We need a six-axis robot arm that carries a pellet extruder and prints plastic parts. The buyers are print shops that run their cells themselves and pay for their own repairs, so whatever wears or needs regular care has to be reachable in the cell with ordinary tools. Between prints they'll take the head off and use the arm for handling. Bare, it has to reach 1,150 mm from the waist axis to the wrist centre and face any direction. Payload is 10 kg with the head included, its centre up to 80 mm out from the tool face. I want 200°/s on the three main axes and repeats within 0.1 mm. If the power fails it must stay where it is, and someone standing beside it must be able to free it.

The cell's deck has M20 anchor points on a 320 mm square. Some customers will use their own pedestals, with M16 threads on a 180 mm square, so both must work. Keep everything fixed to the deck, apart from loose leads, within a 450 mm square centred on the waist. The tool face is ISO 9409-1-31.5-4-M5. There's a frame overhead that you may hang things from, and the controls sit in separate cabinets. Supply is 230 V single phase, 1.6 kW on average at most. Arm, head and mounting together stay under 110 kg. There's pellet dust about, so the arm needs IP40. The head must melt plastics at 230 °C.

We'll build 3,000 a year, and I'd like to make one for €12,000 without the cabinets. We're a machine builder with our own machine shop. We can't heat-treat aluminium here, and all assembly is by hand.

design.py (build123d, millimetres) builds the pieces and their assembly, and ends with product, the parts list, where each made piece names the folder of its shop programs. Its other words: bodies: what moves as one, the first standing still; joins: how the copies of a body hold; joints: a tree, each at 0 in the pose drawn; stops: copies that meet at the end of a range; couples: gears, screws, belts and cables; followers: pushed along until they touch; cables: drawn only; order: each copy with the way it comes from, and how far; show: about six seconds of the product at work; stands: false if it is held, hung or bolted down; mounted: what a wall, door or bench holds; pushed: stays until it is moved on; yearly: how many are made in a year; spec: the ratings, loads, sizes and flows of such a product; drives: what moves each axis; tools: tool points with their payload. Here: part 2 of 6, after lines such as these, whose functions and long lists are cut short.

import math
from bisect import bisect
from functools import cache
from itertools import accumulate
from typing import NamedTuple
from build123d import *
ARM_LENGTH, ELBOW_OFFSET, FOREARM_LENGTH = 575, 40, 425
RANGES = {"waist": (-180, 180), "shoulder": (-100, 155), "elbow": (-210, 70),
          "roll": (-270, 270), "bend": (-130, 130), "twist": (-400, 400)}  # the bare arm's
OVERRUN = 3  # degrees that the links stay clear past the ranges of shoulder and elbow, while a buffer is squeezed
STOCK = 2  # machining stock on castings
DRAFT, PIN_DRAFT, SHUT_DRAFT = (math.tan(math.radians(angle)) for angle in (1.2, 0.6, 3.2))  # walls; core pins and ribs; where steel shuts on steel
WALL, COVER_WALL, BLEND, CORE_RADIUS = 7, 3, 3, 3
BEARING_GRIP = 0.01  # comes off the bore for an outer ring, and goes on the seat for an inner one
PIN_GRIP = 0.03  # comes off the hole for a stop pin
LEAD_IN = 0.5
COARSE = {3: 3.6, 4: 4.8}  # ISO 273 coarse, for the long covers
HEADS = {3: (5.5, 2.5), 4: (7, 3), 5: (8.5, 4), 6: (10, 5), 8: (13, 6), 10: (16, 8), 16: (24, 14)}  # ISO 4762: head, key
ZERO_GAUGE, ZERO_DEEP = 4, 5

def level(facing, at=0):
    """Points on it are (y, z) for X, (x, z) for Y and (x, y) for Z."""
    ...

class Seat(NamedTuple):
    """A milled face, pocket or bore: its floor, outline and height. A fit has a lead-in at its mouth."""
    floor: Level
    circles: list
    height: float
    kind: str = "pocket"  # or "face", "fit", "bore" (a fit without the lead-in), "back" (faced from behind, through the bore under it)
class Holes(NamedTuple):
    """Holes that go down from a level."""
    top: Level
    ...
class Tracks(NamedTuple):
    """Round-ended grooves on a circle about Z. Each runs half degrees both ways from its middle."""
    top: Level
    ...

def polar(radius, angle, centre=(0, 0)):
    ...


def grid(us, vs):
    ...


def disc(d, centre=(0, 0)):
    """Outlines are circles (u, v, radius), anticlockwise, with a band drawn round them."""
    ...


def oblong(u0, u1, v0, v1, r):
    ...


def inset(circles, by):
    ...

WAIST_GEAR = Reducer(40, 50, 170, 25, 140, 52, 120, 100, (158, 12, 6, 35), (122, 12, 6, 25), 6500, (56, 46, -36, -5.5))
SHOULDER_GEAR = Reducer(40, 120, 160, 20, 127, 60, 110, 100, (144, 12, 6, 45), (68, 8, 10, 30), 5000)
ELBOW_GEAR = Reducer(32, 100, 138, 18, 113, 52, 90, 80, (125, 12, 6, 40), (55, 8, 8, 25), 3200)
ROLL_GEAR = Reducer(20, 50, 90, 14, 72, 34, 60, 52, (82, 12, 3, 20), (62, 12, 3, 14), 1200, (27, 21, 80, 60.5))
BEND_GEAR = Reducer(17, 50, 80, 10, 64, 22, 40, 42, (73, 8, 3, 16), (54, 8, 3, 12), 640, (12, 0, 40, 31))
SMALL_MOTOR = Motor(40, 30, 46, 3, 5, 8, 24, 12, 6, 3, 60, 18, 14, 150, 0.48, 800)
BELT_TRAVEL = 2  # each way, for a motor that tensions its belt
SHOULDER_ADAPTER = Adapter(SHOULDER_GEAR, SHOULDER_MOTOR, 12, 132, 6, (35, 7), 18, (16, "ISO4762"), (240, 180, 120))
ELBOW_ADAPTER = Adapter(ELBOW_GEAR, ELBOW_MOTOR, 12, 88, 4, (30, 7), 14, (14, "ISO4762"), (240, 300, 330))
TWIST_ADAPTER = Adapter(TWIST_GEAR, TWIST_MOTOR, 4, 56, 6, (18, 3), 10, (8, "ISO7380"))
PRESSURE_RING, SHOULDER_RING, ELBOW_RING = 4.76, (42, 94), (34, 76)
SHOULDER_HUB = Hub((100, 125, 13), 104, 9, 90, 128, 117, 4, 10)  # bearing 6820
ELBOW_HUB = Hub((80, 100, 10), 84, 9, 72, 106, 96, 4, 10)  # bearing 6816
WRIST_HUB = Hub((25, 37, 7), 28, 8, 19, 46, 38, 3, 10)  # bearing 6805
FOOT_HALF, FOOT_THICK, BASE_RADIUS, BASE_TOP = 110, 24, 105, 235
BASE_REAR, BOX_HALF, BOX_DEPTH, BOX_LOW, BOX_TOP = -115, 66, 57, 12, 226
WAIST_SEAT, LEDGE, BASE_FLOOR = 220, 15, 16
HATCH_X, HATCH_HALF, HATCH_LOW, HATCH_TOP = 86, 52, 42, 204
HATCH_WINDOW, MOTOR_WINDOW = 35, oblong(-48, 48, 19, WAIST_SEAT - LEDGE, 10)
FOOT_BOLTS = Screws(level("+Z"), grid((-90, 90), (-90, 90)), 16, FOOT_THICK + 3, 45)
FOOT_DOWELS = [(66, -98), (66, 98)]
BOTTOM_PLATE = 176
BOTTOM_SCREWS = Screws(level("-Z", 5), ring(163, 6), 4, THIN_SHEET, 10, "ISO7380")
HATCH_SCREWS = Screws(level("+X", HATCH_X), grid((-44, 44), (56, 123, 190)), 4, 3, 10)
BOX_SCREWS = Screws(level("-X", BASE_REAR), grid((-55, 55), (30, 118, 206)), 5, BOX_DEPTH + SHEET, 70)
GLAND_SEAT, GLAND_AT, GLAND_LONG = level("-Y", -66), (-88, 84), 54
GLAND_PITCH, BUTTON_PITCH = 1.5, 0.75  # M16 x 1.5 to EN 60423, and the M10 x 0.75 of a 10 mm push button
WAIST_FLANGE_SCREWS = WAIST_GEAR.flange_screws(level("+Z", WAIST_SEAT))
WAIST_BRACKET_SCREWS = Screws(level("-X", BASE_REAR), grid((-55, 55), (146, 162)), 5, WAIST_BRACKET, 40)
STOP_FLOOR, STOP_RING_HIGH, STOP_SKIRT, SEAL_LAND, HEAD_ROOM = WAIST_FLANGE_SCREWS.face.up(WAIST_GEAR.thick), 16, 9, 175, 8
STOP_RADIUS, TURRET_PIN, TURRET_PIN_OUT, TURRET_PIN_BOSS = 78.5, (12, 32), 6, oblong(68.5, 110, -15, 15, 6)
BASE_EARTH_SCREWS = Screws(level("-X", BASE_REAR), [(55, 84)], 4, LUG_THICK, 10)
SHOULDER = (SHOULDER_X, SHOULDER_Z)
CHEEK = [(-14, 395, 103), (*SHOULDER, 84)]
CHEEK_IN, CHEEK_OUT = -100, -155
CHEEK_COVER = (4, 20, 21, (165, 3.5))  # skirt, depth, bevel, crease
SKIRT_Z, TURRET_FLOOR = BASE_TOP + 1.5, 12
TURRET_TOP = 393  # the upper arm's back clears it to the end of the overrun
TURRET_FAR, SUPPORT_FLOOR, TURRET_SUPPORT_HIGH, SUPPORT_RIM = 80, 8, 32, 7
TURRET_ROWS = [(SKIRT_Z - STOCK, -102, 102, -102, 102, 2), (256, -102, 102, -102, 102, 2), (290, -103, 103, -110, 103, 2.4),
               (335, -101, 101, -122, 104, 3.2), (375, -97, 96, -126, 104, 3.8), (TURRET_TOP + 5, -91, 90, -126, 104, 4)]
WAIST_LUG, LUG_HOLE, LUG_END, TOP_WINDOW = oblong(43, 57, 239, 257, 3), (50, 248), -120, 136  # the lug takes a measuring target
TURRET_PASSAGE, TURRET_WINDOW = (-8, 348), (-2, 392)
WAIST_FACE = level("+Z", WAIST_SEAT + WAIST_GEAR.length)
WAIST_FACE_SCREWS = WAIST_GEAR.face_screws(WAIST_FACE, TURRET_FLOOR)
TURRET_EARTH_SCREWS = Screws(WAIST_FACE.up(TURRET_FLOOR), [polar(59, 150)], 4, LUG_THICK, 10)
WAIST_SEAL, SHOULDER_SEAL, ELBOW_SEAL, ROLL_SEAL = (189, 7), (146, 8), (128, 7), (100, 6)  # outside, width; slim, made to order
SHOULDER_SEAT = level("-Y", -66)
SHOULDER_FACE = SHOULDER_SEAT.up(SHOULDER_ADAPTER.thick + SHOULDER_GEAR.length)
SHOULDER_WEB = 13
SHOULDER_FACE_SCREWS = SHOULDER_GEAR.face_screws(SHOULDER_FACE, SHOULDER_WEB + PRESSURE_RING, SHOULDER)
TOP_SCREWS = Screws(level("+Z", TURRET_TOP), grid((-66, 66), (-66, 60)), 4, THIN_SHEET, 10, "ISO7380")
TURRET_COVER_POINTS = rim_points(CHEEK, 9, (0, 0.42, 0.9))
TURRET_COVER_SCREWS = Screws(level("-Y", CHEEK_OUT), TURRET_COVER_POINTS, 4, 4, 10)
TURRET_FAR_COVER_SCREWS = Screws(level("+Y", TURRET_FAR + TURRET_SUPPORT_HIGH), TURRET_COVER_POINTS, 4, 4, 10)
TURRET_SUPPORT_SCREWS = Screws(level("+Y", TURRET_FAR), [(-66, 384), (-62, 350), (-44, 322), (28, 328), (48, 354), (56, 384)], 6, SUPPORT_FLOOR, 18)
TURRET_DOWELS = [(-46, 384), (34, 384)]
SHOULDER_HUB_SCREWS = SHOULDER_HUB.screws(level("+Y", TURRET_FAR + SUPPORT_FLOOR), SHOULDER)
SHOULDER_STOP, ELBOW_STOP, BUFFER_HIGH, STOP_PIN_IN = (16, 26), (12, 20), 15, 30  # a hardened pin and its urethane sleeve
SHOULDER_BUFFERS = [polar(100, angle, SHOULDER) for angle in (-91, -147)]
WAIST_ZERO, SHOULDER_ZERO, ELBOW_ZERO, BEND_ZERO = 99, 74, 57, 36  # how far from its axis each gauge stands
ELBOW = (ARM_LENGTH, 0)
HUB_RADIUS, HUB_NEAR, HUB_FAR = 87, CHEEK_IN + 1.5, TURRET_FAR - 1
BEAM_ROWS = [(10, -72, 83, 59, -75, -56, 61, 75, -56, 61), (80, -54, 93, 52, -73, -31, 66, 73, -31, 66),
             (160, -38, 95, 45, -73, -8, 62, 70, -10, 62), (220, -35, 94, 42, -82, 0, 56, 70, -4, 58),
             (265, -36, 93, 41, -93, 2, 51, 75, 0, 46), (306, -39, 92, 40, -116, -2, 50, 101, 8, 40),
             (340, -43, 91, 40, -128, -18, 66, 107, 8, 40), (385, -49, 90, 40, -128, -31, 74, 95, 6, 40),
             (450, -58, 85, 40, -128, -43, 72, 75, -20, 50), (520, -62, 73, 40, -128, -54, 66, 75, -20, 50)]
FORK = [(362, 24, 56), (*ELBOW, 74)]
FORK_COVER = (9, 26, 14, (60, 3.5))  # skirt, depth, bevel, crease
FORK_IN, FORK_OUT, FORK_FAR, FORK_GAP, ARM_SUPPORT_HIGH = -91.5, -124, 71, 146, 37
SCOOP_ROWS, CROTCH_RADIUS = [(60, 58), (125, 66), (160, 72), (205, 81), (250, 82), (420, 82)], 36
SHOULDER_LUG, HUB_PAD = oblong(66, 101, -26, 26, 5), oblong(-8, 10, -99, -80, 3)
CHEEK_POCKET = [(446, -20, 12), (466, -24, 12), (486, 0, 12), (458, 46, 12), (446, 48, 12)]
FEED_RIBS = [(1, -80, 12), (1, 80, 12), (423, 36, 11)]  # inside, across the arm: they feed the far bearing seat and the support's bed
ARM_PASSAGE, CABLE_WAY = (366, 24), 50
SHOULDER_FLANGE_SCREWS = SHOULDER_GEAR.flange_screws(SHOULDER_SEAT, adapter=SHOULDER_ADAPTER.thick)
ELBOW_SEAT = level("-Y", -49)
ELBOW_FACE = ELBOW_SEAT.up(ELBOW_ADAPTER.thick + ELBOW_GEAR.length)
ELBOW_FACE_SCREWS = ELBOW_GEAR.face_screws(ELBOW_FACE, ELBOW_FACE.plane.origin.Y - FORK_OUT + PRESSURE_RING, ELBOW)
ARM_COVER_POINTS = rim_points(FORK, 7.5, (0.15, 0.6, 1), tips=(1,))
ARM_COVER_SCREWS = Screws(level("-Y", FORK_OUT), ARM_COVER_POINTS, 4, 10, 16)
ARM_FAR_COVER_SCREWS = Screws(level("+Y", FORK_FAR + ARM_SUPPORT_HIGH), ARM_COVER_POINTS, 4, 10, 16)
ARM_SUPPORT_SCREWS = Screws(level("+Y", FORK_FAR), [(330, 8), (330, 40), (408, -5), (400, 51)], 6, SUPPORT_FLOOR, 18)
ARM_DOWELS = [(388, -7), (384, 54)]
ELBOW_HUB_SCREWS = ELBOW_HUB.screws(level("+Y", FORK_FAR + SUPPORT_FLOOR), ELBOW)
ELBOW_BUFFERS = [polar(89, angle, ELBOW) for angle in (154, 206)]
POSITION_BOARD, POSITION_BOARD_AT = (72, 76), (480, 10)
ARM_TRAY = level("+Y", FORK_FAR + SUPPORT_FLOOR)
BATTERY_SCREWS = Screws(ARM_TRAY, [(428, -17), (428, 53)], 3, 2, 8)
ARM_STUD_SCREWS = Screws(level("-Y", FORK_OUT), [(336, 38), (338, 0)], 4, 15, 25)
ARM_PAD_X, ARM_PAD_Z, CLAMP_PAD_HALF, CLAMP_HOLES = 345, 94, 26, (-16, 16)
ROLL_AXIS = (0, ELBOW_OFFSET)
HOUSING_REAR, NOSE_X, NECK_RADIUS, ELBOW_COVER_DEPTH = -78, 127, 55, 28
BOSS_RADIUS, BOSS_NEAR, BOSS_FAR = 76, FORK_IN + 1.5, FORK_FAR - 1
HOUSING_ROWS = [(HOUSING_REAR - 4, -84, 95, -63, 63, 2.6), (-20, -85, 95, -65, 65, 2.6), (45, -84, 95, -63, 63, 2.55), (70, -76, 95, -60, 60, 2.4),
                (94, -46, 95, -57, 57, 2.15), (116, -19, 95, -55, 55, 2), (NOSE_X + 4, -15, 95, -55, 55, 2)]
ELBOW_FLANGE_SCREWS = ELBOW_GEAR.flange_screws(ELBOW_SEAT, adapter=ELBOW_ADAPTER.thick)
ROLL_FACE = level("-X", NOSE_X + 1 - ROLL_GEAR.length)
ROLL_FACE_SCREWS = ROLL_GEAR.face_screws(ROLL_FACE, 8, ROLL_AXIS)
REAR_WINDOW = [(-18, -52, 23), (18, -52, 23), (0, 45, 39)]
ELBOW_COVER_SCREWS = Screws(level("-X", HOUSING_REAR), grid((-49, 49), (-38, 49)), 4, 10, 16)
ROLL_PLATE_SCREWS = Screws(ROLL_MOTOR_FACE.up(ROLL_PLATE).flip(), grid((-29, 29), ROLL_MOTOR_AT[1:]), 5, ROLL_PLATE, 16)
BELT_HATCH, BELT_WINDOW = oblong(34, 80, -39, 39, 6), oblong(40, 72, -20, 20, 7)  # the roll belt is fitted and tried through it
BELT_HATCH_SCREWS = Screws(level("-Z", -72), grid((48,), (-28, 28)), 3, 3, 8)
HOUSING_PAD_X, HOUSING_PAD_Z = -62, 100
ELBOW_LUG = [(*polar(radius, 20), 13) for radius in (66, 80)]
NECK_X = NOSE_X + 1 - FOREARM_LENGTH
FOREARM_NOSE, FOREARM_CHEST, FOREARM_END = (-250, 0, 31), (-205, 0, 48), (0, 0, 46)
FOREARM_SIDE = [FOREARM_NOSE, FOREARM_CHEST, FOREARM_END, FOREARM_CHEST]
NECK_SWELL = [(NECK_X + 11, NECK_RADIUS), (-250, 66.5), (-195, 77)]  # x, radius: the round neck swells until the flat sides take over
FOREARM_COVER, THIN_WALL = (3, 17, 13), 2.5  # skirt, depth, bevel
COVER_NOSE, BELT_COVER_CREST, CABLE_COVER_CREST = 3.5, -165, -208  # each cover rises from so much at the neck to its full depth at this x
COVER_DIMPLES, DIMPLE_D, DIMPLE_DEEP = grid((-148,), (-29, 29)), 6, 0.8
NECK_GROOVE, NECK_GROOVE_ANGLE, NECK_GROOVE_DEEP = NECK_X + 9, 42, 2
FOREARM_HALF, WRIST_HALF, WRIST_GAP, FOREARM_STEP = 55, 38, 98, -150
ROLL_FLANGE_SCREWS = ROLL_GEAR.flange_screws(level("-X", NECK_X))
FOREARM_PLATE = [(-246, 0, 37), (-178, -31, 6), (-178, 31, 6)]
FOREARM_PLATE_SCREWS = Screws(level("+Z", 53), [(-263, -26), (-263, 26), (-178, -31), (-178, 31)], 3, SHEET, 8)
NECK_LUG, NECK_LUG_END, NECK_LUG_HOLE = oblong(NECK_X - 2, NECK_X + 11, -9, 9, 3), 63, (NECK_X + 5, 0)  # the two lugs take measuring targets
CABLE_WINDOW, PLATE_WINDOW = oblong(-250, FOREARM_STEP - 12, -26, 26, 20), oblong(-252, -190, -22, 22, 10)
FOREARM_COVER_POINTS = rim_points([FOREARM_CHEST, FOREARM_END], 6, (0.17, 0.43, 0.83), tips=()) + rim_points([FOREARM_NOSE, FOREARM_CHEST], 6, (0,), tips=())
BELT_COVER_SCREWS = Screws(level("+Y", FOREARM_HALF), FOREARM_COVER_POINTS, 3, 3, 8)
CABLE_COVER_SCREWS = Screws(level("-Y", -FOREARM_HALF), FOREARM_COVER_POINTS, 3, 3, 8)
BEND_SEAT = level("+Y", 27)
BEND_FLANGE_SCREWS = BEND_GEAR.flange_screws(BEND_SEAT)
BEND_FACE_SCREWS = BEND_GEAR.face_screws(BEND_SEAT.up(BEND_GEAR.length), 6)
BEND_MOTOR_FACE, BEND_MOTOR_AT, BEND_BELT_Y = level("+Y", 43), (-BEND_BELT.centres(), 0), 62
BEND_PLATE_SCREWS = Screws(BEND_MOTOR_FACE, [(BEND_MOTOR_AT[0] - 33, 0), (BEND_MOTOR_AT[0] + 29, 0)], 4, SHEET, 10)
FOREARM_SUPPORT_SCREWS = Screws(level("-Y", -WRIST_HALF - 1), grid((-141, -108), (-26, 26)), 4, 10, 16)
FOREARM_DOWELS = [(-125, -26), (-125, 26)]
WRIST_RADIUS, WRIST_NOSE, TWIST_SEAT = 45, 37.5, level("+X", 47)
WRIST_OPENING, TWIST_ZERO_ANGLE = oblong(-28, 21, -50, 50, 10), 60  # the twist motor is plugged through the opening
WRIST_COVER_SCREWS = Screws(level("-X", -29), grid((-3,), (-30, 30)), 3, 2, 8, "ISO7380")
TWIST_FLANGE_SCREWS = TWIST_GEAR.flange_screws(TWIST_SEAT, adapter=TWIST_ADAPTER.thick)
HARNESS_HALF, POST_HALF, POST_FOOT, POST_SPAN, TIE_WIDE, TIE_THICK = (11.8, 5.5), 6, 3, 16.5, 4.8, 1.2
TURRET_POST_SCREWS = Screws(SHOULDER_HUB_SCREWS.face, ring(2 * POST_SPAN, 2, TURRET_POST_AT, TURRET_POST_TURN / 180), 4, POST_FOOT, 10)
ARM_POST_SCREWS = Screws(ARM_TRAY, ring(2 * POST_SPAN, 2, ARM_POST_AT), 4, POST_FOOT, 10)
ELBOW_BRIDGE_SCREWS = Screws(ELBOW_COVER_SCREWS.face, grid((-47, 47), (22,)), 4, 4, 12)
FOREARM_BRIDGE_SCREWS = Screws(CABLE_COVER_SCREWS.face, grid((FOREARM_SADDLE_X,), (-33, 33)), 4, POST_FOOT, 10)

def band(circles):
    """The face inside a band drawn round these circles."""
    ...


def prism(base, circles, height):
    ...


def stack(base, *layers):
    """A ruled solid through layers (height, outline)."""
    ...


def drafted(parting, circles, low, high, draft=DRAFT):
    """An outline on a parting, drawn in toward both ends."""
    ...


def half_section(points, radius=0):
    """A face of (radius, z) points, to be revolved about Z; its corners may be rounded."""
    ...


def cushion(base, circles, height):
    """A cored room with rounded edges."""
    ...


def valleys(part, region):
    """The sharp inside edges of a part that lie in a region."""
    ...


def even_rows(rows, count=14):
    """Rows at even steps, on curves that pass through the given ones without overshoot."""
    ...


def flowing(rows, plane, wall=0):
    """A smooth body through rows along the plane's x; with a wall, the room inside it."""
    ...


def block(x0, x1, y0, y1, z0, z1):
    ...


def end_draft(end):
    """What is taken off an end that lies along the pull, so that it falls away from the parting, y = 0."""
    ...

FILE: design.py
def cutters(feature):
    """The solids that a seat, or a set of tracks or holes, takes away."""
    if isinstance(feature, Tracks):
        arcs = [Edge.make_three_point_arc(*(polar(feature.radius, middle + k * feature.half) for k in (-1, 0, 1))) for middle in feature.middles]
        down = feature.top.plane.z_dir * -feature.top.way * feature.deep
        return [Solid.extrude(feature.top.plane * Face(Wire([arc]).offset_2d(feature.wide / 2)), down) for arc in arcs]
    if isinstance(feature, Seat):
        if feature.kind != "fit":
            return [prism(feature.floor, feature.circles, feature.height)]
        (u, v, r), mouth = feature.circles[0], feature.height
        points = [(0, 0), (r, 0), (r, mouth - LEAD_IN), (r + LEAD_IN, mouth), (0, mouth)]
        return [feature.floor.at(u, v) * Solid.revolve(half_section(points), 360, Axis.Z)]
    r, depth = feature.d / 2, feature.depth
    points = [(0, 0), (r, 0), (r, -depth)]
    if feature.kind in ("tap", "ream"):
        r, depth = pilot_hole(feature)[0] / 2, pilot_hole(feature)[1]
        points += [(r, -feature.depth), (r, -depth)]
    point = 0 if feature.kind == "flat" else r * math.tan(math.radians(20))
    tool = Solid.revolve(half_section([*points, (0, -depth - point)]), 360, Axis.Z)
    return [feature.top.at(*place) * tool for place in feature.points]


def pilot_hole(holes):
    """Diameter and depth of the drilling under a tap or reamer."""
    if holes.kind == "tap":
        return round(holes.d - holes.pitch() + 0.01, 1), holes.depth + 2 * holes.pitch()
    return round(holes.d, 1) - (0.2 if holes.d <= 13 else 0.5), holes.depth + 1


def machine(features):
    """Takes seats and holes out of the piece that is being built."""
    for feature in features:
        add(cutters(feature), mode=Mode.SUBTRACT, clean=False)


def board_holes(size, centre=(0, 0)):
    return grid(*((middle - side / 2 + 4.5, middle + side / 2 - 4.5) for middle, side in zip(centre, size)))


def dowel_holes(face, points, d, depth):
    return Holes(face, points, d, depth, "ream")


def dowel_slot(face, point, angle, d, depth):
    return Seat(face.up(-depth), [(*polar(side, angle, point), d / 2 + 0.03) for side in (-1, 1)], depth)


def hole_and_slot(face, points, d, depth):
    """For two dowels: the slot points at the hole, so that their distance may stray."""
    (u0, v0), (u1, v1) = points
    return [dowel_holes(face, points[:1], d, depth), dowel_slot(face, points[1], math.degrees(math.atan2(v1 - v0, u1 - u0)), d, depth)]


def zero_notch(face, rim, angle, centre=(0, 0), deep=ZERO_DEEP):
    """A notch for the gauge key, in the edge of a joint's face."""
    return Seat(face.up(-deep), [(*polar(rim + out, angle, centre), ZERO_GAUGE / 2) for out in (-0.5, 6)], deep)


PARTING = level("+Y")
FLOOR = level("+Z")
UPRIGHT = Plane((0, 0, 0), (0, 0, 1), (0, 1, 0))  # rows along z
LENGTHWISE = Plane.XZ  # rows along x


# ================================================================ castings in A356-T6: skin and room as cast, then the machined faces
@cache
def base_skin():
    with BuildPart() as skin:
        parting = FLOOR.up(-STOCK)
        add(drafted(parting, oblong(-FOOT_HALF, FOOT_HALF, -FOOT_HALF, FOOT_HALF, 18), 0, FOOT_THICK + STOCK))
        add(drafted(parting, disc(2 * BASE_RADIUS + 2), 0, BASE_TOP + 2 * STOCK))
        fillet(valleys(skin.part, block(-120, 120, -120, 120, 10, 40)), BLEND)
        add(drafted(parting, oblong(BASE_REAR - 5.8, -40, -BOX_HALF - 5, BOX_HALF + 5, 9), 0, BOX_TOP + STOCK, 0.87 * DRAFT))
    return skin.part


@cache
def base_room():
    under, r = WAIST_SEAT - LEDGE, BASE_RADIUS - WALL
    bore = WAIST_GEAR.pilot / 2 - STOCK
    with BuildPart() as room:
        revolve(half_section([(0, -10), (74, -10), (74, BASE_FLOOR), (r - 4, BASE_FLOOR), (r, BASE_FLOOR + 4), (r - 4, under - 4), (r - 8, under),
                              (bore, under), (bore, WAIST_SEAT + STOCK), (86, WAIST_SEAT + STOCK), (86, BASE_TOP + 10), (0, BASE_TOP + 10)], CORE_RADIUS), Axis.Z)
        add(prism(FLOOR.up(BASE_FLOOR + 1), oblong(BASE_REAR + 13, -50, -BOX_HALF + 6, BOX_HALF - 6, 8), under - BASE_FLOOR - 2))
        add(block(HATCH_X - 9, 120, -70, 70, HATCH_LOW - 8, under + 1), mode=Mode.SUBTRACT)
    return room.part


def base_cuts():
    rear, hatch = level("-X", BASE_REAR), level("+X", HATCH_X)
    return [
        Seat(FLOOR.flip(), oblong(-130, 120, -120, 120, 10), STOCK, "face"),
        Seat(BOTTOM_SCREWS.face, disc(BOTTOM_PLATE + 2), 5), BOTTOM_SCREWS.tapped(13),
        FOOT_BOLTS.clear_from_behind(-2), *hole_and_slot(FLOOR.flip(), FOOT_DOWELS, 8, FOOT_THICK + 1),
        Seat(FLOOR.up(BASE_TOP), disc(220), STOCK, "face"), zero_notch(FLOOR.up(BASE_TOP), WAIST_ZERO, 90),
        Seat(FLOOR.up(WAIST_SEAT), disc(WAIST_GEAR.flange + 6), BASE_TOP - WAIST_SEAT),
        Seat(FLOOR.up(WAIST_SEAT - LEDGE - 1), disc(WAIST_GEAR.pilot), LEDGE + 1, "fit"), WAIST_FLANGE_SCREWS.tapped(LEDGE + 3),
        Seat(rear, oblong(-85, 85, -15, BOX_TOP + 15, 10), 7, "face"),
        Seat(rear.up(-15), MOTOR_WINDOW, 15), BOX_SCREWS.tapped(17), WAIST_BRACKET_SCREWS.tapped(17), BASE_EARTH_SCREWS.tapped(),
        Seat(hatch, oblong(-75, 75, HATCH_LOW, HATCH_TOP, 10), 20),
        Seat(hatch.up(-10), oblong(-HATCH_WINDOW, HATCH_WINDOW, HATCH_LOW + 12, HATCH_TOP - 10, 10), 10), HATCH_SCREWS.tapped(11),
        Seat(GLAND_SEAT, disc(24, GLAND_AT), 14), Holes(GLAND_SEAT, [GLAND_AT], 16, 11, "tap", GLAND_PITCH),
    ]


def make_base():
    with BuildPart() as base:
        add(base_skin())
        add(base_room(), mode=Mode.SUBTRACT)
        machine(base_cuts())
    return base.part


@cache
def turret_skin():
    with BuildPart() as skin:
        add(flowing([(SKIRT_Z - 5, *TURRET_ROWS[0][1:]), *TURRET_ROWS[1:]], UPRIGHT))
        add([end_draft(level("-Z", SKIRT_Z - 4)), end_draft(level("+Z", TURRET_TOP + 4))], mode=Mode.SUBTRACT)
        add(drafted(level("-Y", CHEEK_IN), inset(CHEEK, -1), 0, CHEEK_IN - CHEEK_OUT + STOCK))
        add(drafted(level("-Y", LUG_END + 50), WAIST_LUG, 0, 50))
        add(stack(level("+Y", TURRET_FAR + STOCK), (0, inset(CHEEK, -3)), (30, inset(CHEEK, -5))), mode=Mode.SUBTRACT)
        fillet(valleys(skin.part, block(-120, 120, -130, -80, 230, 420)), BLEND)
    return skin.part


@cache
def turret_room():
    floor = WAIST_SEAT + WAIST_GEAR.length
    with BuildPart() as cheek:
        add(cushion(level("-Y", CHEEK_IN - WALL), inset(CHEEK, WALL - 0.5), CHEEK_IN - CHEEK_OUT - 2 * WALL - 3))
        add(prism(level("-Y", CHEEK_IN), disc(164, SHOULDER), 60), mode=Mode.SUBTRACT)
        add([prism(level("-Y", CHEEK_IN), [(*SHOULDER, 30), (*pin, SHOULDER_STOP[0])], STOP_PIN_IN + 7) for pin in SHOULDER_BUFFERS], mode=Mode.SUBTRACT)
    with BuildPart() as room:
        add(flowing(TURRET_ROWS, UPRIGHT, WALL))
        add(block(-120, 120, CHEEK_IN + 4, TURRET_FAR - 11, floor + TURRET_FLOOR + STOCK, TURRET_TOP - 9), mode=Mode.INTERSECT)
        add(prism(WAIST_FACE, TURRET_PIN_BOSS, TURRET_PIN[1] - TURRET_PIN_OUT), mode=Mode.SUBTRACT)
        revolve(half_section([(0, SKIRT_Z - 12), (86, SKIRT_Z - 12), (86, floor - STOCK), (48, floor - STOCK), (48, 340), (60, TURRET_TOP - 23),
                              (66, TURRET_TOP - 15), (66, TURRET_TOP + 12), (0, TURRET_TOP + 12)], CORE_RADIUS), Axis.Z)
        add(prism(level("+Y", CHEEK_OUT - 10), disc(60, TURRET_PASSAGE), TURRET_FAR - CHEEK_OUT + 20))
        add(prism(level("-Y", -80), oblong(-62, 46, 316, TURRET_TOP - 15, 26), 40))
        add(cheek.part)
        add(prism(level("-Y", CHEEK_OUT + 20), disc(110, TURRET_WINDOW), 30))
    return room.part


def turret_drum():
    """The cored room round the shoulder reducer."""
    return prism(SHOULDER_FACE.flip().up(4), disc(136, SHOULDER), 50)


def turret_cuts():
    under, far, inner = level("-Z", SKIRT_Z), level("+Y", TURRET_FAR), level("+Y", CHEEK_IN)
    recess = WAIST_SEAT + WAIST_GEAR.length - SKIRT_Z
    return [
        Seat(level("-Y", CHEEK_OUT), inset(CHEEK, -5), STOCK, "face"),
        Seat(SHOULDER_FACE.up(SHOULDER_WEB), disc(SHOULDER_RING[1] + 3, SHOULDER), 4), SHOULDER_FACE_SCREWS.clear(), TURRET_COVER_SCREWS.tapped(12),
        Seat(far, inset(CHEEK[:1], -2.5), STOCK), Seat(far, [(10, 395, 86), (50, 428, 98)], 25),
        TURRET_SUPPORT_SCREWS.tapped(14), dowel_holes(far, TURRET_DOWELS, 6, 7),
        Seat(inner.up(-7), disc(158, SHOULDER), 7), Seat(inner.up(-7 - SHOULDER_SEAL[1]), disc(SHOULDER_SEAL[0], SHOULDER), SHOULDER_SEAL[1], "fit"),
        Seat(SHOULDER_FACE.flip().up(2), disc(132, SHOULDER), 2), Seat(SHOULDER_FACE.flip(), disc(SHOULDER_GEAR.face_pilot, SHOULDER), 2, "fit"),
        dowel_holes(inner, SHOULDER_BUFFERS, SHOULDER_STOP[0] - PIN_GRIP, STOP_PIN_IN), dowel_holes(level("-Y", LUG_END), [LUG_HOLE], 6, 8),
        Seat(under, disc(220), 4, "face"), Seat(WAIST_FACE.flip(), disc(SEAL_LAND + 4), recess), zero_notch(under, WAIST_ZERO, 90),
        Seat(under.up(-WAIST_SEAL[1]), disc(WAIST_SEAL[0]), WAIST_SEAL[1], "fit"),
        Seat(WAIST_FACE.up(TURRET_FLOOR + 3).flip(), disc(WAIST_GEAR.face_pilot), TURRET_FLOOR + 3, "fit"),
        Seat(WAIST_FACE.up(TURRET_FLOOR + 4).flip(), disc(135), 4, "back"), WAIST_FACE_SCREWS.clear_from_behind(),
        Holes(WAIST_FACE.flip(), TURRET_EARTH_SCREWS.points, TURRET_EARTH_SCREWS.m, TURRET_FLOOR + 2, "tap"),
        dowel_holes(WAIST_FACE.flip(), [(STOP_RADIUS, 0)], TURRET_PIN[0] - PIN_GRIP, TURRET_PIN[1] - TURRET_PIN_OUT + 1),
        Seat(FLOOR.up(TURRET_TOP), oblong(-110, 110, CHEEK_IN + 17.5, 100, 10), 4),
        Seat(FLOOR.up(TURRET_TOP - 10), disc(TOP_WINDOW), 10), TOP_SCREWS.tapped(11),
    ]


def make_turret():
    with BuildPart() as turret:
        add(turret_skin())
        add([turret_room(), turret_drum()], mode=Mode.SUBTRACT)
        machine(turret_cuts())
    return turret.part


def tray(face, outline, high, points):
    """A support as cast: a floor, a rim, and a boss for each screw of its cover."""
    with BuildPart() as pocket:
        add(stack(face, (SUPPORT_FLOOR + STOCK, inset(outline, SUPPORT_RIM + 4)), (SUPPORT_FLOOR + STOCK + 3, inset(outline, SUPPORT_RIM + 1)),
                  (high + 3, inset(outline, SUPPORT_RIM))))
        add([stack(face, (0, disc(17, point)), (high + 4, disc(13, point))) for point in points], mode=Mode.SUBTRACT)
    with BuildPart() as skin:
        add(drafted(face.up(-STOCK), inset(outline, -0.8), 0, high + 2 * STOCK))
        add(pocket.part, mode=Mode.SUBTRACT)
    return skin.part


def tray_cuts(outline, screws, dowels, cover, hub, hub_screws, axis, passage):
    face, (x, z, r) = screws.face, outline[0]
    return [
        Seat(face.up(13).flip(), oblong(x - r - 22, x - r, z - 24, z + 24, 10), 13),  # where the runner met it
        Seat(face.flip(), inset(outline, -5), STOCK, "face"), *hole_and_slot(face.flip(), dowels, 6, 7),
        Seat(cover.face, inset(outline, -5), STOCK, "face"), cover.tapped(),
        Seat(hub_screws.face, disc(hub.flange + 2, axis), STOCK), Seat(face.up(-1), disc(hub.neck, axis), SUPPORT_FLOOR + 1, "fit"),
        Seat(face.up(-1), disc(CABLE_WAY, passage), SUPPORT_FLOOR + STOCK + 1),
        hub_screws.tapped(SUPPORT_FLOOR + 2), screws.sunk(STOCK + 2), screws.clear(),
    ]


def turret_support_skin():
    return tray(TURRET_SUPPORT_SCREWS.face, CHEEK, TURRET_SUPPORT_HIGH, TURRET_COVER_POINTS)


def turret_support_cuts():
    post = TURRET_POST_SCREWS
    return [*tray_cuts(CHEEK, TURRET_SUPPORT_SCREWS, TURRET_DOWELS, TURRET_FAR_COVER_SCREWS, SHOULDER_HUB, SHOULDER_HUB_SCREWS, SHOULDER, TURRET_PASSAGE),
            Seat(post.face, [(*point, POST_HALF + 2) for point in post.points], STOCK), post.tapped(SUPPORT_FLOOR + 2),
            dowel_holes(TURRET_SUPPORT_SCREWS.face.flip(), [polar(SHOULDER_ZERO, 180, SHOULDER)], ZERO_GAUGE, SUPPORT_FLOOR + STOCK + 1)]


def make_turret_support():
    with BuildPart() as support:
        add(turret_support_skin())
        machine(turret_support_cuts())
    return support.part


def beam(wall=0):
    """The upper arm's beam: eight facets, with a ridge for draft on the parting; with a wall, the room inside it."""
    rows, sections = list(even_rows(BEAM_ROWS, 18)), []
    for k, (x, front, back, half, *_) in enumerate(rows):
        a, b = rows[max(k - 1, 0)], rows[min(k + 1, len(rows) - 1)]
        front, back, half, flanks = front + wall, back - wall, half - 0.4 * wall, []
        for side, column in ((-1, 4), (1, 7)):
            y, low, high = rows[k][column:column + 3]
            y -= side * wall * math.hypot(1, (b[column] - a[column]) / (b[0] - a[0]))
            flanks.append([(side * half, front + 2 * DRAFT * half), (y, low + 0.6 * wall), (y, high - 0.6 * wall), (side * half, back - 2 * DRAFT * half)])
        sections.append(Wire.make_polygon([(x, y, z) for y, z in ((0, front), *flanks[1], (0, back), *reversed(flanks[0]))]))
    return Solid.make_loft(sections)


def scoops(wall=0):
    """Round toward the near cheek, and open toward the far one."""
    sections, (low, high) = [], RANGES["elbow"]
    for x, r in even_rows(SCOOP_ROWS, 9):
        sections.append((level("+X", x).plane * band([(*ROLL_AXIS, r + wall), (140, ELBOW_OFFSET, r + wall + 5)])).outer_wire())
    return [Pos(ARM_LENGTH, 0, 0) * Rot(0, end + 90, 0) * Solid.make_loft(sections) for end in (low - OVERRUN, high + OVERRUN)]


def crotch(wall=0):
    """The bowl in which the elbow housing swings."""
    profile = [(0, FORK_IN - wall), (FORK_GAP - 4 + wall, FORK_IN - wall), (FORK_GAP + 3 + wall, 200), (0, 200)]
    return PARTING.at(*ELBOW) * Solid.revolve(half_section(profile, CROTCH_RADIUS + wall), 360, Axis.Z)


def support_bed(wall=0):
    """The step in the far flank that takes the arm support."""
    return stack(level("+Y", FORK_FAR + STOCK), (-1.8 * wall, inset(FORK, -2 - wall)), (50, inset(FORK, -3.5 - wall)))


@cache
def upper_arm_skin():
    near = PARTING.flip()
    with BuildPart() as skin:
        add(beam())
        add(stack(near, (50, inset(FORK, -1.7)), (10 - FORK_OUT, inset(FORK, 0.2))))
        split(bisect_by=Plane.XZ.offset(STOCK - FORK_OUT), keep=Keep.BOTTOM)
        for hollow in (crotch(), *scoops(), support_bed()):
            add(hollow, mode=Mode.SUBTRACT)
        add(drafted(PARTING, disc(2 * HUB_RADIUS), HUB_NEAR - STOCK, HUB_FAR + STOCK))
        add(drafted(near.up(40), SHOULDER_LUG, 0, STOCK - HUB_NEAR - 40))
        add(drafted(PARTING, oblong(ARM_PAD_X - 14, ARM_PAD_X + 14, 70, ARM_PAD_Z + STOCK, 3), -CLAMP_PAD_HALF, CLAMP_PAD_HALF))  # pad for a cable clamp
        fillet(valleys(skin.part, block(0, 110, -110, 90, -90, 100)), BLEND)
        add(drafted(near, HUB_PAD, 0, 34))
    return skin.part


@cache
def upper_arm_room():
    wall = SHOULDER_SEAT.plane.origin.Y
    r, spigot, bearing = HUB_RADIUS - WALL - 1, SHOULDER_ADAPTER.spigot / 2 - STOCK, SHOULDER_HUB.bearing[1] / 2 - 4
    hub = half_section([(0, HUB_NEAR - 10), (78, HUB_NEAR - 10), (78, wall - STOCK), (spigot, wall - STOCK), (spigot, wall + 14), (r - 2, wall + 14),
                        (r, wall + 18), (r, HUB_FAR - 21), (r - 4, HUB_FAR - 17), (bearing, HUB_FAR - 17), (bearing, HUB_FAR + 10), (0, HUB_FAR + 10)], CORE_RADIUS)
    with BuildPart() as room:
        add(beam(WALL))
        add(block(0, ARM_LENGTH - FORK_GAP - 3, FORK_OUT + 11, 110, -90, 110), mode=Mode.INTERSECT)
        for hollow in (crotch(WALL), *scoops(WALL + 1), support_bed(WALL)):
            add(hollow, mode=Mode.SUBTRACT)
        add([prism(level("-Y", wall + 20), disc(2 * HUB_RADIUS), 40), prism(level("+Y", HUB_FAR - 19), disc(150), 40)], mode=Mode.SUBTRACT)
        add(PARTING.at() * Solid.revolve(hub, 360, Axis.Z))
        add([prism(level("+Y", FORK_OUT), [rib], HUB_FAR - FORK_OUT) for rib in FEED_RIBS], mode=Mode.SUBTRACT)
        add(prism(level("+Y", FORK_OUT - 10), disc(CABLE_WAY, ARM_PASSAGE), FORK_FAR - FORK_OUT + 20))
    return room.part


def upper_arm_hollows():
    """The room round the elbow reducer, and the pocket that lightens the cheek."""
    return [prism(ELBOW_FACE.flip().up(4), disc(120, ELBOW), 30), stack(level("-Y", FORK_IN - 9), (0, inset(CHEEK_POCKET, 2)), (30, CHEEK_POCKET))]

def upper_arm_cuts():
    far, inner, seat = level("+Y", HUB_FAR), level("+Y", FORK_IN), level("+Y", FORK_FAR)
    _, outside, width = SHOULDER_HUB.bearing
    pad = FLOOR.up(ARM_PAD_Z)
    return [
        Seat(level("-Y", FORK_OUT), inset(FORK, -12), STOCK, "face"), ELBOW_FACE_SCREWS.clear(), ARM_COVER_SCREWS.tapped(),
        ARM_STUD_SCREWS.tapped(13),
        Seat(level("-Y", HUB_NEAR), disc(220), STOCK, "face"),
        Seat(SHOULDER_SEAT, disc(SHOULDER_GEAR.flange + 1), SHOULDER_SEAT.plane.origin.Y - HUB_NEAR),
        Seat(SHOULDER_SEAT.up(-15), disc(SHOULDER_ADAPTER.spigot), 15, "fit"), SHOULDER_FLANGE_SCREWS.tapped(17),
        Seat(far, disc(190), STOCK, "face"), Seat(far.up(-width), disc(outside - BEARING_GRIP), width, "fit"),
        dowel_holes(far, [(0, SHOULDER_ZERO)], ZERO_GAUGE, ZERO_DEEP),
        Seat(seat, [inset(FORK, -1.5)[0], (420, 17.5, 62.4)], STOCK), ARM_SUPPORT_SCREWS.tapped(15), dowel_holes(seat, ARM_DOWELS, 6, 7),
        Seat(inner.up(-ELBOW_SEAL[1]), disc(ELBOW_SEAL[0], ELBOW), ELBOW_SEAL[1], "fit"),
        Seat(ELBOW_FACE.flip().up(2), disc(117, ELBOW), 2), Seat(ELBOW_FACE.flip(), disc(ELBOW_GEAR.face_pilot, ELBOW), 2, "fit"),
        dowel_holes(level("-Y", FORK_OUT), ELBOW_BUFFERS, ELBOW_STOP[0] - PIN_GRIP, FORK_IN - FORK_OUT + 1),
        Seat(pad, oblong(ARM_PAD_X - 25, ARM_PAD_X + 25, -40, 40, 10), STOCK, "face"), Holes(pad, grid((ARM_PAD_X,), CLAMP_HOLES), 4, 6, "tap"),
    ]


def make_upper_arm():
    with BuildPart() as arm:
        add(upper_arm_skin())
        add([upper_arm_room(), *upper_arm_hollows()], mode=Mode.SUBTRACT)
        machine(upper_arm_cuts() + SHOULDER_ADAPTER.oil_windows(SHOULDER_SEAT))
    return arm.part


def arm_support_skin():
    return tray(ARM_SUPPORT_SCREWS.face, FORK, ARM_SUPPORT_HIGH, ARM_COVER_POINTS)


def arm_support_cuts():
    spacers = board_holes(POSITION_BOARD, POSITION_BOARD_AT)
    return [*tray_cuts(FORK, ARM_SUPPORT_SCREWS, ARM_DOWELS, ARM_FAR_COVER_SCREWS, ELBOW_HUB, ELBOW_HUB_SCREWS, ELBOW, ARM_PASSAGE),
            Seat(ARM_TRAY, [(424, -19, 7), (519, -25, 7), (519, 52, 7), (424, 54, 7), (402, 40, 7), (402, 4, 7)], STOCK), ARM_POST_SCREWS.tapped(SUPPORT_FLOOR + 2),
            Holes(ARM_SUPPORT_SCREWS.face.flip(), spacers + BATTERY_SCREWS.points, 3, SUPPORT_FLOOR + 3, "tap"),
            dowel_holes(ARM_SUPPORT_SCREWS.face.flip(), [polar(ELBOW_ZERO, -60, ELBOW)], ZERO_GAUGE, SUPPORT_FLOOR + STOCK + 1)]


def make_arm_support():
    with BuildPart() as support:
        add(arm_support_skin())
        machine(arm_support_cuts())
    return support.part


@cache
def elbow_housing_skin():
    with BuildPart() as pad:  # for a cable clamp
        add(drafted(PARTING, oblong(HOUSING_PAD_X - 9, HOUSING_PAD_X + 9, 70, HOUSING_PAD_Z + STOCK, 3), -CLAMP_PAD_HALF - 1, CLAMP_PAD_HALF + 1))
        add(prism(FLOOR.up(60), [(HOUSING_PAD_X, y, CLAMP_PAD_HALF - abs(y)) for y in CLAMP_HOLES], 50), mode=Mode.INTERSECT)
    with BuildPart() as skin:
        add(flowing(HOUSING_ROWS, LENGTHWISE))
        add([end_draft(level("-X", HOUSING_REAR - 3.5)), end_draft(level("+X", NOSE_X + 3.5))], mode=Mode.SUBTRACT)
        add(stack(PARTING, (BOSS_NEAR - STOCK, disc(2 * BOSS_RADIUS - 3)), (0, disc(2 * BOSS_RADIUS + 1)), (BOSS_FAR + STOCK, disc(124))))
        add(drafted(PARTING.flip().up(20), ELBOW_LUG, 0, STOCK - BOSS_NEAR - 20))
        add(pad.part)
        fillet(valleys(skin.part, block(-80, 100, -70, 70, -80, 80)), BLEND + 1)
    return skin.part


@cache
def elbow_housing_room():
    wall, front = ELBOW_SEAT.plane.origin.Y, ROLL_FACE.plane.origin.X
    spigot, bearing = ELBOW_ADAPTER.spigot / 2 - STOCK, ELBOW_HUB.bearing[1] / 2 - 3
    across = half_section([(0, BOSS_NEAR - 10), (67, BOSS_NEAR - 10), (67, wall - STOCK), (spigot, wall - STOCK), (spigot, 0), (bearing, 10),
                           (bearing, BOSS_FAR + 10), (0, BOSS_FAR + 10)], CORE_RADIUS)
    nose = half_section([(0, 60), (24, 60), (24, front + STOCK), (45, front + STOCK), (45, NOSE_X + 12), (0, NOSE_X + 12)], CORE_RADIUS)
    with BuildPart() as room:
        add(flowing(HOUSING_ROWS, LENGTHWISE, WALL - 1))
        add(block(HOUSING_REAR + 10, front - ROLL_FACE_SCREWS.grip - STOCK, wall + 10, 80, -100, 100), mode=Mode.INTERSECT)
        add([prism(ROLL_PLATE_SCREWS.face.up(STOCK).flip(), [(y, z, 8), (1.8 * y, z - 6, 9)], 60) for y, z in ROLL_PLATE_SCREWS.points], mode=Mode.SUBTRACT)
        add([prism(BELT_HATCH_SCREWS.face.up(-18), [(x, y, 5.5), (x, 1.6 * y, 5.5)], 28) for x, y in BELT_HATCH_SCREWS.points], mode=Mode.SUBTRACT)
        add(PARTING.at() * Solid.revolve(across, 360, Axis.Z))
        add(level("+X").at(*ROLL_AXIS) * Solid.revolve(nose, 360, Axis.Z))
        add(prism(level("-X", HOUSING_REAR + 14), inset(REAR_WINDOW, 3), 26))
    return room.part


def elbow_housing_cuts():
    far, rear, nose, pad = level("+Y", BOSS_FAR), level("-X", HOUSING_REAR), level("+X", NOSE_X), FLOOR.up(HOUSING_PAD_Z)
    _, outside, width = ELBOW_HUB.bearing
    wall, bosses, belly = ROLL_FACE_SCREWS.grip, ROLL_PLATE_SCREWS.face.up(STOCK), BELT_HATCH_SCREWS.face
    return [
        Seat(level("-Y", BOSS_NEAR), disc(200), STOCK, "face"), Seat(ELBOW_SEAT, disc(ELBOW_GEAR.flange + 1), ELBOW_SEAT.plane.origin.Y - BOSS_NEAR),
        Seat(ELBOW_SEAT.up(-11), disc(ELBOW_ADAPTER.spigot), 11, "fit"), ELBOW_FLANGE_SCREWS.tapped(),
        Seat(far, disc(140), STOCK, "face"), Seat(far.up(-width), disc(outside - BEARING_GRIP), width, "fit"),
        dowel_holes(far, [polar(ELBOW_ZERO, 30)], ZERO_GAUGE, ZERO_DEEP),
        Seat(rear, oblong(-75, 75, -95, 105, 10), 4, "face"), Seat(rear.up(-11), REAR_WINDOW, 11), ELBOW_COVER_SCREWS.tapped(),
        ELBOW_BRIDGE_SCREWS.tapped(12),
        Seat(nose, disc(130, ROLL_AXIS), 4, "face"), Seat(ROLL_FACE.flip(), disc(ROLL_GEAR.flange + 4, ROLL_AXIS), ROLL_GEAR.length - 1),
        Seat(nose.up(-ROLL_SEAL[1]), disc(ROLL_SEAL[0], ROLL_AXIS), ROLL_SEAL[1], "fit"), zero_notch(nose, NECK_RADIUS, -90, ROLL_AXIS),
        Seat(ROLL_FACE.up(wall + 3).flip(), disc(ROLL_GEAR.face_pilot, ROLL_AXIS), wall + 3, "fit"),
        Seat(ROLL_FACE.up(wall + 4).flip(), disc(71, ROLL_AXIS), 4, "back"), ROLL_FACE_SCREWS.clear_from_behind(),
        Holes(bosses, ROLL_PLATE_SCREWS.points, 19.5, STOCK, "flat"),
        Seat(belly, BELT_HATCH, 14), Seat(belly.up(-13), BELT_WINDOW, 13), BELT_HATCH_SCREWS.tapped(),
        Seat(pad, oblong(HOUSING_PAD_X - 20, HOUSING_PAD_X + 20, -40, 40, 10), STOCK, "face"), Holes(pad, grid((HOUSING_PAD_X,), CLAMP_HOLES), 4, 6, "tap"),
    ]


def make_elbow_housing():
    with BuildPart() as housing:
        add(elbow_housing_skin())
        add(elbow_housing_room(), mode=Mode.SUBTRACT)
        machine([*elbow_housing_cuts(), ROLL_PLATE_SCREWS.tapped(), *ELBOW_ADAPTER.oil_windows(ELBOW_SEAT)])
    return housing.part


@cache
def forearm_skin():
    start, chest, end = NECK_X - 4, FOREARM_CHEST[2] + 1.2, FOREARM_END[2] + 1.2
    with BuildPart() as swell:
        with BuildSketch():
            with BuildLine():
                Polyline(NECK_SWELL[0], (start, NECK_RADIUS), (start, 0), (2 * end, 0), (2 * end, NECK_SWELL[-1][1]), NECK_SWELL[-1])
                ThreePointArc(*NECK_SWELL)
            make_face()
        revolve(axis=Axis.X)
    outlines = []
    for y in (-FOREARM_HALF - STOCK, 0, FOREARM_HALF + STOCK):  # seen from the side, back and belly fall from the neck to the chest
        by = abs(y) * DRAFT
        neck, fall, tip = Vector(start - 1, y, NECK_RADIUS + 3 - by), Vector(FOREARM_CHEST[0], y, chest - by), Vector(0, y, end - by)
        back = [Edge.make_tangent_arc(fall, fall - tip, neck), Edge.make_line(fall, tip)]
        neck_low, tip_low = (Vector(point.X, y, -point.Z) for point in (neck, tip))
        outlines.append(Wire([*back, Edge.make_three_point_arc(tip, (end - by, y, 0), tip_low), *(edge.mirror(Plane.XY) for edge in back),
                              Edge.make_line(neck_low, neck)]))
    gap, step = oblong(-WRIST_GAP, 80, -80, 80, 5), oblong(FOREARM_STEP + STOCK, 80, -80, 80, 5)
    with BuildSketch() as groove:
        with Locations((NECK_GROOVE, NECK_RADIUS)):
            RegularPolygon(NECK_GROOVE_DEEP, 3, rotation=-90)
    with BuildPart() as pad:
        add(stack(FOREARM_PLATE_SCREWS.face, (-24, inset(FOREARM_PLATE, -3)), (4, inset(FOREARM_PLATE, -1))))
        add(end_draft(FOREARM_PLATE_SCREWS.face.up(3)), mode=Mode.SUBTRACT)
    with BuildPart() as skin:
        add(Solid.make_loft(outlines, ruled=True))
        add(swell.part, mode=Mode.INTERSECT)
        extrude(Rot(NECK_GROOVE_ANGLE, 0, 0) * groove.sketch, amount=20, both=True, mode=Mode.SUBTRACT)
        add([pad.part, drafted(PARTING, NECK_LUG, -NECK_LUG_END, NECK_LUG_END)])
        add(end_draft(level("-X", NECK_X - 3.5)), mode=Mode.SUBTRACT)
        add(stack(level("-Y", WRIST_HALF + 1 - STOCK), (0, inset(gap, 2)), (100, gap)), mode=Mode.SUBTRACT)
        add(stack(level("-Y", -WRIST_HALF - 1 - STOCK), (0, inset(step, 0.5)), (20, step)), mode=Mode.SUBTRACT)
    return skin.part


@cache
def forearm_room():
    motor = BEND_MOTOR_AT[0]
    with BuildPart() as room:
        add(prism(level("+Y", -45), [(-234, 0, 41), (-196, -33, 8), (-196, 33, 8)], 79))
        add(prism(level("+Y", 20), [(-240, 0, 33), (-225, -28, 8), (-225, 28, 8)], 25))
        add(prism(level("+Y", -45), oblong(-210, FOREARM_STEP - WALL, -40.5, 40.5, 8), 80))
        add(cushion(level("+Y", -30), oblong(-200, -WRIST_GAP - 5, -40, 40, 8), 64.5))
        add(prism(level("+X", NECK_X - 12), disc(ROLL_GEAR.pilot - 2 * STOCK), 60))
        add(prism(level("+Y", 30), oblong(motor - 25, motor + 21, -21, 21, 6), 35))
        add(prism(level("-Y", -40), CABLE_WINDOW, 25))
    return room.part


def forearm_cuts():
    motor, inner, top = BEND_MOTOR_AT[0], level("-Y", WRIST_HALF + 1), FOREARM_PLATE_SCREWS.face
    face, step, neck = BEND_FACE_SCREWS.face, FOREARM_SUPPORT_SCREWS.face, ROLL_FLANGE_SCREWS.face
    return [
        Seat(BELT_COVER_SCREWS.face, oblong(NECK_X + 11.5, 56, -56, 56, 10), STOCK), BELT_COVER_SCREWS.tapped(), BEND_FACE_SCREWS.clear(),
        Seat(BEND_MOTOR_FACE, oblong(motor - 43, motor + 39, -25, 25, 5), 12),
        Seat(BEND_MOTOR_FACE.up(-9), oblong(motor - 27, motor + 23, -23, 23, 5), 9), BEND_PLATE_SCREWS.tapped(10),
        Seat(CABLE_COVER_SCREWS.face, oblong(NECK_X + 11.5, FOREARM_STEP + 20, -56, 56, 10), STOCK), FOREARM_BRIDGE_SCREWS.tapped(12),
        Seat(CABLE_COVER_SCREWS.face.up(-26), oblong(motor - 10, motor + SMALL_MOTOR.side / 2 + 2 * BELT_TRAVEL, -22, 22, 5), 26),  # room for the brake
        *(dowel_holes(level(way, side * NECK_LUG_END), [NECK_LUG_HOLE], 4, 6) for way, side in (("+Y", 1), ("-Y", -1))),
        Holes(CABLE_COVER_SCREWS.face, [p for p in FOREARM_COVER_POINTS if p[0] < FOREARM_STEP], 3, 6, "tap"),
        Seat(step, oblong(FOREARM_STEP, -85, -60, 60, 10), 16), FOREARM_SUPPORT_SCREWS.tapped(11), dowel_holes(step, FOREARM_DOWELS, 4, 6),
        Seat(inner, oblong(-WRIST_GAP + 3, 60, -60, 60, 10), STOCK), Seat(face.flip(), disc(BEND_GEAR.flange + 2), 10),
        Seat(face.up(7).flip(), disc(BEND_GEAR.face_pilot), 7, "fit"),
        Seat(neck, disc(2 * NECK_LUG_END + 6), 4, "face"), Seat(neck.up(-8), disc(ROLL_GEAR.pilot), 8, "fit"), ROLL_FLANGE_SCREWS.tapped(),
        zero_notch(neck, NECK_RADIUS, -90),
        Seat(top, inset(FOREARM_PLATE, -4), 4), Seat(top.up(-16), PLATE_WINDOW, 16), FOREARM_PLATE_SCREWS.tapped(),
    ]


def make_forearm():
    with BuildPart() as forearm:
        add(forearm_skin())
        add(forearm_room(), mode=Mode.SUBTRACT)
        machine(forearm_cuts())
    return forearm.part


@cache
def wrist_body_skin():
    seat = TWIST_SEAT.plane.origin.X
    with BuildPart() as skin:
        add(drafted(PARTING, disc(2 * WRIST_RADIUS + 2), -WRIST_HALF - STOCK, WRIST_HALF + STOCK))
        add(prism(level("+X", 5), disc(2 * WRIST_NOSE), seat))
        add(end_draft(TWIST_SEAT.up(3)), mode=Mode.SUBTRACT)
    return skin.part


@cache
def wrist_body_room():
    with BuildPart() as room:
        add(cushion(level("+Y", -28), disc(2 * WRIST_RADIUS - 10), 49.5))
        add([prism(WRIST_COVER_SCREWS.face.up(-10), [(y, z, 4.5), (y, 1.5 * z, 4.5)], 25) for y, z in WRIST_COVER_SCREWS.points], mode=Mode.SUBTRACT)
        add(prism(level("+X", 10), oblong(-26, 21.2, -23, 23, 14), 50))
        add(prism(level("+Y", -WRIST_HALF - 10), disc(30), 2 * WRIST_HALF + 20))
        add(prism(BEND_SEAT.up(STOCK), disc(BEND_GEAR.flange - 3), 19))
    return room.part


def wrist_body_cuts():
    near, spigot = level("-Y", -WRIST_HALF), TWIST_ADAPTER.boss + 0.2
    _, outside, width = WRIST_HUB.bearing
    return [
        Seat(level("+Y", WRIST_HALF), disc(100), STOCK, "face"), Seat(BEND_SEAT, disc(BEND_GEAR.flange + 0.6), 11),
        Seat(BEND_SEAT.up(-6), disc(BEND_GEAR.pilot), 6, "fit"), BEND_FLANGE_SCREWS.tapped(),
        Seat(near, disc(100), STOCK, "face"), Seat(near.up(-11), disc(outside - 3), 11), Seat(near.up(-width), disc(outside - BEARING_GRIP), width, "fit"),
        dowel_holes(near, [(0, BEND_ZERO)], ZERO_GAUGE, ZERO_DEEP),
        Seat(TWIST_SEAT, disc(90), 3, "face"), Seat(TWIST_SEAT.up(-spigot), disc(TWIST_ADAPTER.spigot), spigot, "fit"),
        Seat(TWIST_SEAT.up(-22), oblong(-21, 21, -21, 21, 5), 22 - spigot), TWIST_FLANGE_SCREWS.tapped(), zero_notch(TWIST_SEAT, WRIST_NOSE, TWIST_ZERO_ANGLE),
        Seat(WRIST_COVER_SCREWS.face, WRIST_OPENING, 18), WRIST_COVER_SCREWS.tapped(),
    ]


def make_wrist_body():
    with BuildPart() as wrist:
        add(wrist_body_skin())
        add(wrist_body_room(), mode=Mode.SUBTRACT)
        machine(wrist_body_cuts())
    return wrist.part


# ================================================================ moulded covers: each has a form, which a wall draws in to the room inside
def shell_of(form, wall, holes):
    with BuildPart() as cover:
        add(form(0))
        add([form(wall), *holes], mode=Mode.SUBTRACT)
    return cover.part


def cup(floor, circles, wall, height=40):
    """A screw's recess above its floor; with a wall, its boss as the core meets it."""
    return drafted(floor.up(-wall), inset(circles, -wall), 0, height, -DRAFT)


def side_form(screws, outline, skirt, depth, bevel, wall):
    """A bevelled lid with its screws in scallops. Inside, each scallop's boss joins the skirt and reaches the seat."""
    seat, (first, last) = screws.face, (Vector(*end(outline)[:2]) for end in (min, max))
    scallop, along = HEADS[screws.m][0] / 2 + 1.5, (last - first).normalized()
    with BuildPart() as form:
        add(stack(seat, (-wall, inset(outline, wall * (1 - DRAFT))), (skirt - 0.4 * wall, inset(outline, wall + skirt * DRAFT)),
                  (depth - wall, inset(outline, bevel + 0.4 * wall))))
        for point in screws.points:
            out = Vector(point) - first - along * min(max((Vector(point) - first).dot(along), 0), (last - first).length)
            rim = polar(12, math.degrees(math.atan2(out.Y, out.X)), point)
            if not wall:
                add(cup(seat.up(screws.grip), [(*point, scallop)], 0), mode=Mode.SUBTRACT)
            elif screws.grip > COVER_WALL + 1:
                add(cup(seat.up(screws.grip), [(*point, scallop), (*rim, scallop + 1)], wall), mode=Mode.SUBTRACT)
                add(cup(seat, [(*point, screws.m / 2), (*rim, screws.m / 2)], 0.8 * wall, screws.grip + wall), mode=Mode.SUBTRACT)
            else:
                add(cup(seat, [(*point, scallop), (*rim, scallop + 1)], 0.8 * wall), mode=Mode.SUBTRACT)
    return form.part


def creased_form(screws, outline, skirt, depth, bevel, crease, wall):
    """Crease: (distance from the joint, degrees) where the lid's face begins to fall."""
    seat = screws.face
    low, joint = (seat.up(depth - wall).at(*circle[:2]).position for circle in outline)
    along = (low - joint).normalized()
    with BuildPart() as form:
        add(side_form(screws, outline, skirt, depth, bevel, wall))
        split(bisect_by=Plane(joint + along * crease[0], z_dir=seat.plane.z_dir * seat.way + along * math.tan(math.radians(crease[1]))), keep=Keep.BOTTOM)
    return form.part


def cored_holes(*sets):
    """They taper toward the seat, as the cavity's pins leave them."""
    return [drafted(screws.face, disc(COARSE[screws.m], point), 0, screws.grip + 1, -PIN_DRAFT) for screws in sets for point in screws.points]


def turret_cover_form(wall):
    return creased_form(TURRET_COVER_SCREWS, CHEEK, *CHEEK_COVER, wall)


@cache
def make_turret_cover():
    """One moulding serves both cheeks."""
    return shell_of(turret_cover_form, COVER_WALL, cored_holes(TURRET_COVER_SCREWS))


def arm_cover_form(wall):
    """The two screws at its lower end stand on pillars, with a collar round each head."""
    seat, points, m, grip = ARM_STUD_SCREWS[:4]
    with BuildPart() as form:
        add(creased_form(ARM_COVER_SCREWS, FORK, *FORK_COVER, wall))
        if wall:
            add([cup(seat, disc(m, point), 0.8 * wall) for point in points], mode=Mode.SUBTRACT)
        else:
            add([drafted(seat.up(grip - 2), disc(13, point), 0, 6) for point in points])
            add([cup(seat.up(grip), disc(HEADS[m][0] + 1.5, point), 0) for point in points], mode=Mode.SUBTRACT)
    return form.part


def make_arm_cover():
    return shell_of(arm_cover_form, COVER_WALL, cored_holes(ARM_COVER_SCREWS, ARM_STUD_SCREWS))


def arm_support_cover_form(wall):
    return creased_form(ARM_FAR_COVER_SCREWS, FORK, *FORK_COVER, wall)


def make_arm_support_cover():
    return shell_of(arm_support_cover_form, COVER_WALL, cored_holes(ARM_FAR_COVER_SCREWS))


def forearm_cover_form(screws, crest, wall):
    """It rises out of the neck's cone in one arc."""
    top, nose, tail = FOREARM_COVER[1] - wall, FOREARM_NOSE[0] - FOREARM_NOSE[2] - 1, 2 * FOREARM_END[2]
    out = screws.face.plane.z_dir * screws.face.way
    with BuildPart() as form:
        add(side_form(screws, FOREARM_SIDE, *FOREARM_COVER, wall))
        with BuildSketch(Plane(screws.face.plane.origin, (1, 0, 0), Vector(1, 0, 0).cross(out))):
            with BuildLine():
                TangentArc((crest, top + 0.2), (nose, COVER_NOSE - wall), tangent=(-1, 0))
                Polyline((nose, COVER_NOSE - wall), (nose, -10), (tail, -10), (tail, top + 0.2), (crest, top + 0.2))
            make_face()
        extrude(amount=2 * FOREARM_CHEST[2], both=True, mode=Mode.INTERSECT)
    return form.part


def forearm_cover_holes(screws):
    return [*cored_holes(screws), *cutters(Holes(screws.face.up(FOREARM_COVER[1]), COVER_DIMPLES, DIMPLE_D, DIMPLE_DEEP, "flat"))]


def belt_cover_form(wall):
    return forearm_cover_form(BELT_COVER_SCREWS, BELT_COVER_CREST, wall)


def make_belt_cover():
    return shell_of(belt_cover_form, THIN_WALL, forearm_cover_holes(BELT_COVER_SCREWS))


def cable_cover_form(wall):
    return forearm_cover_form(CABLE_COVER_SCREWS, CABLE_COVER_CREST, wall)


def make_cable_cover():
    return shell_of(cable_cover_form, THIN_WALL, forearm_cover_holes(CABLE_COVER_SCREWS))
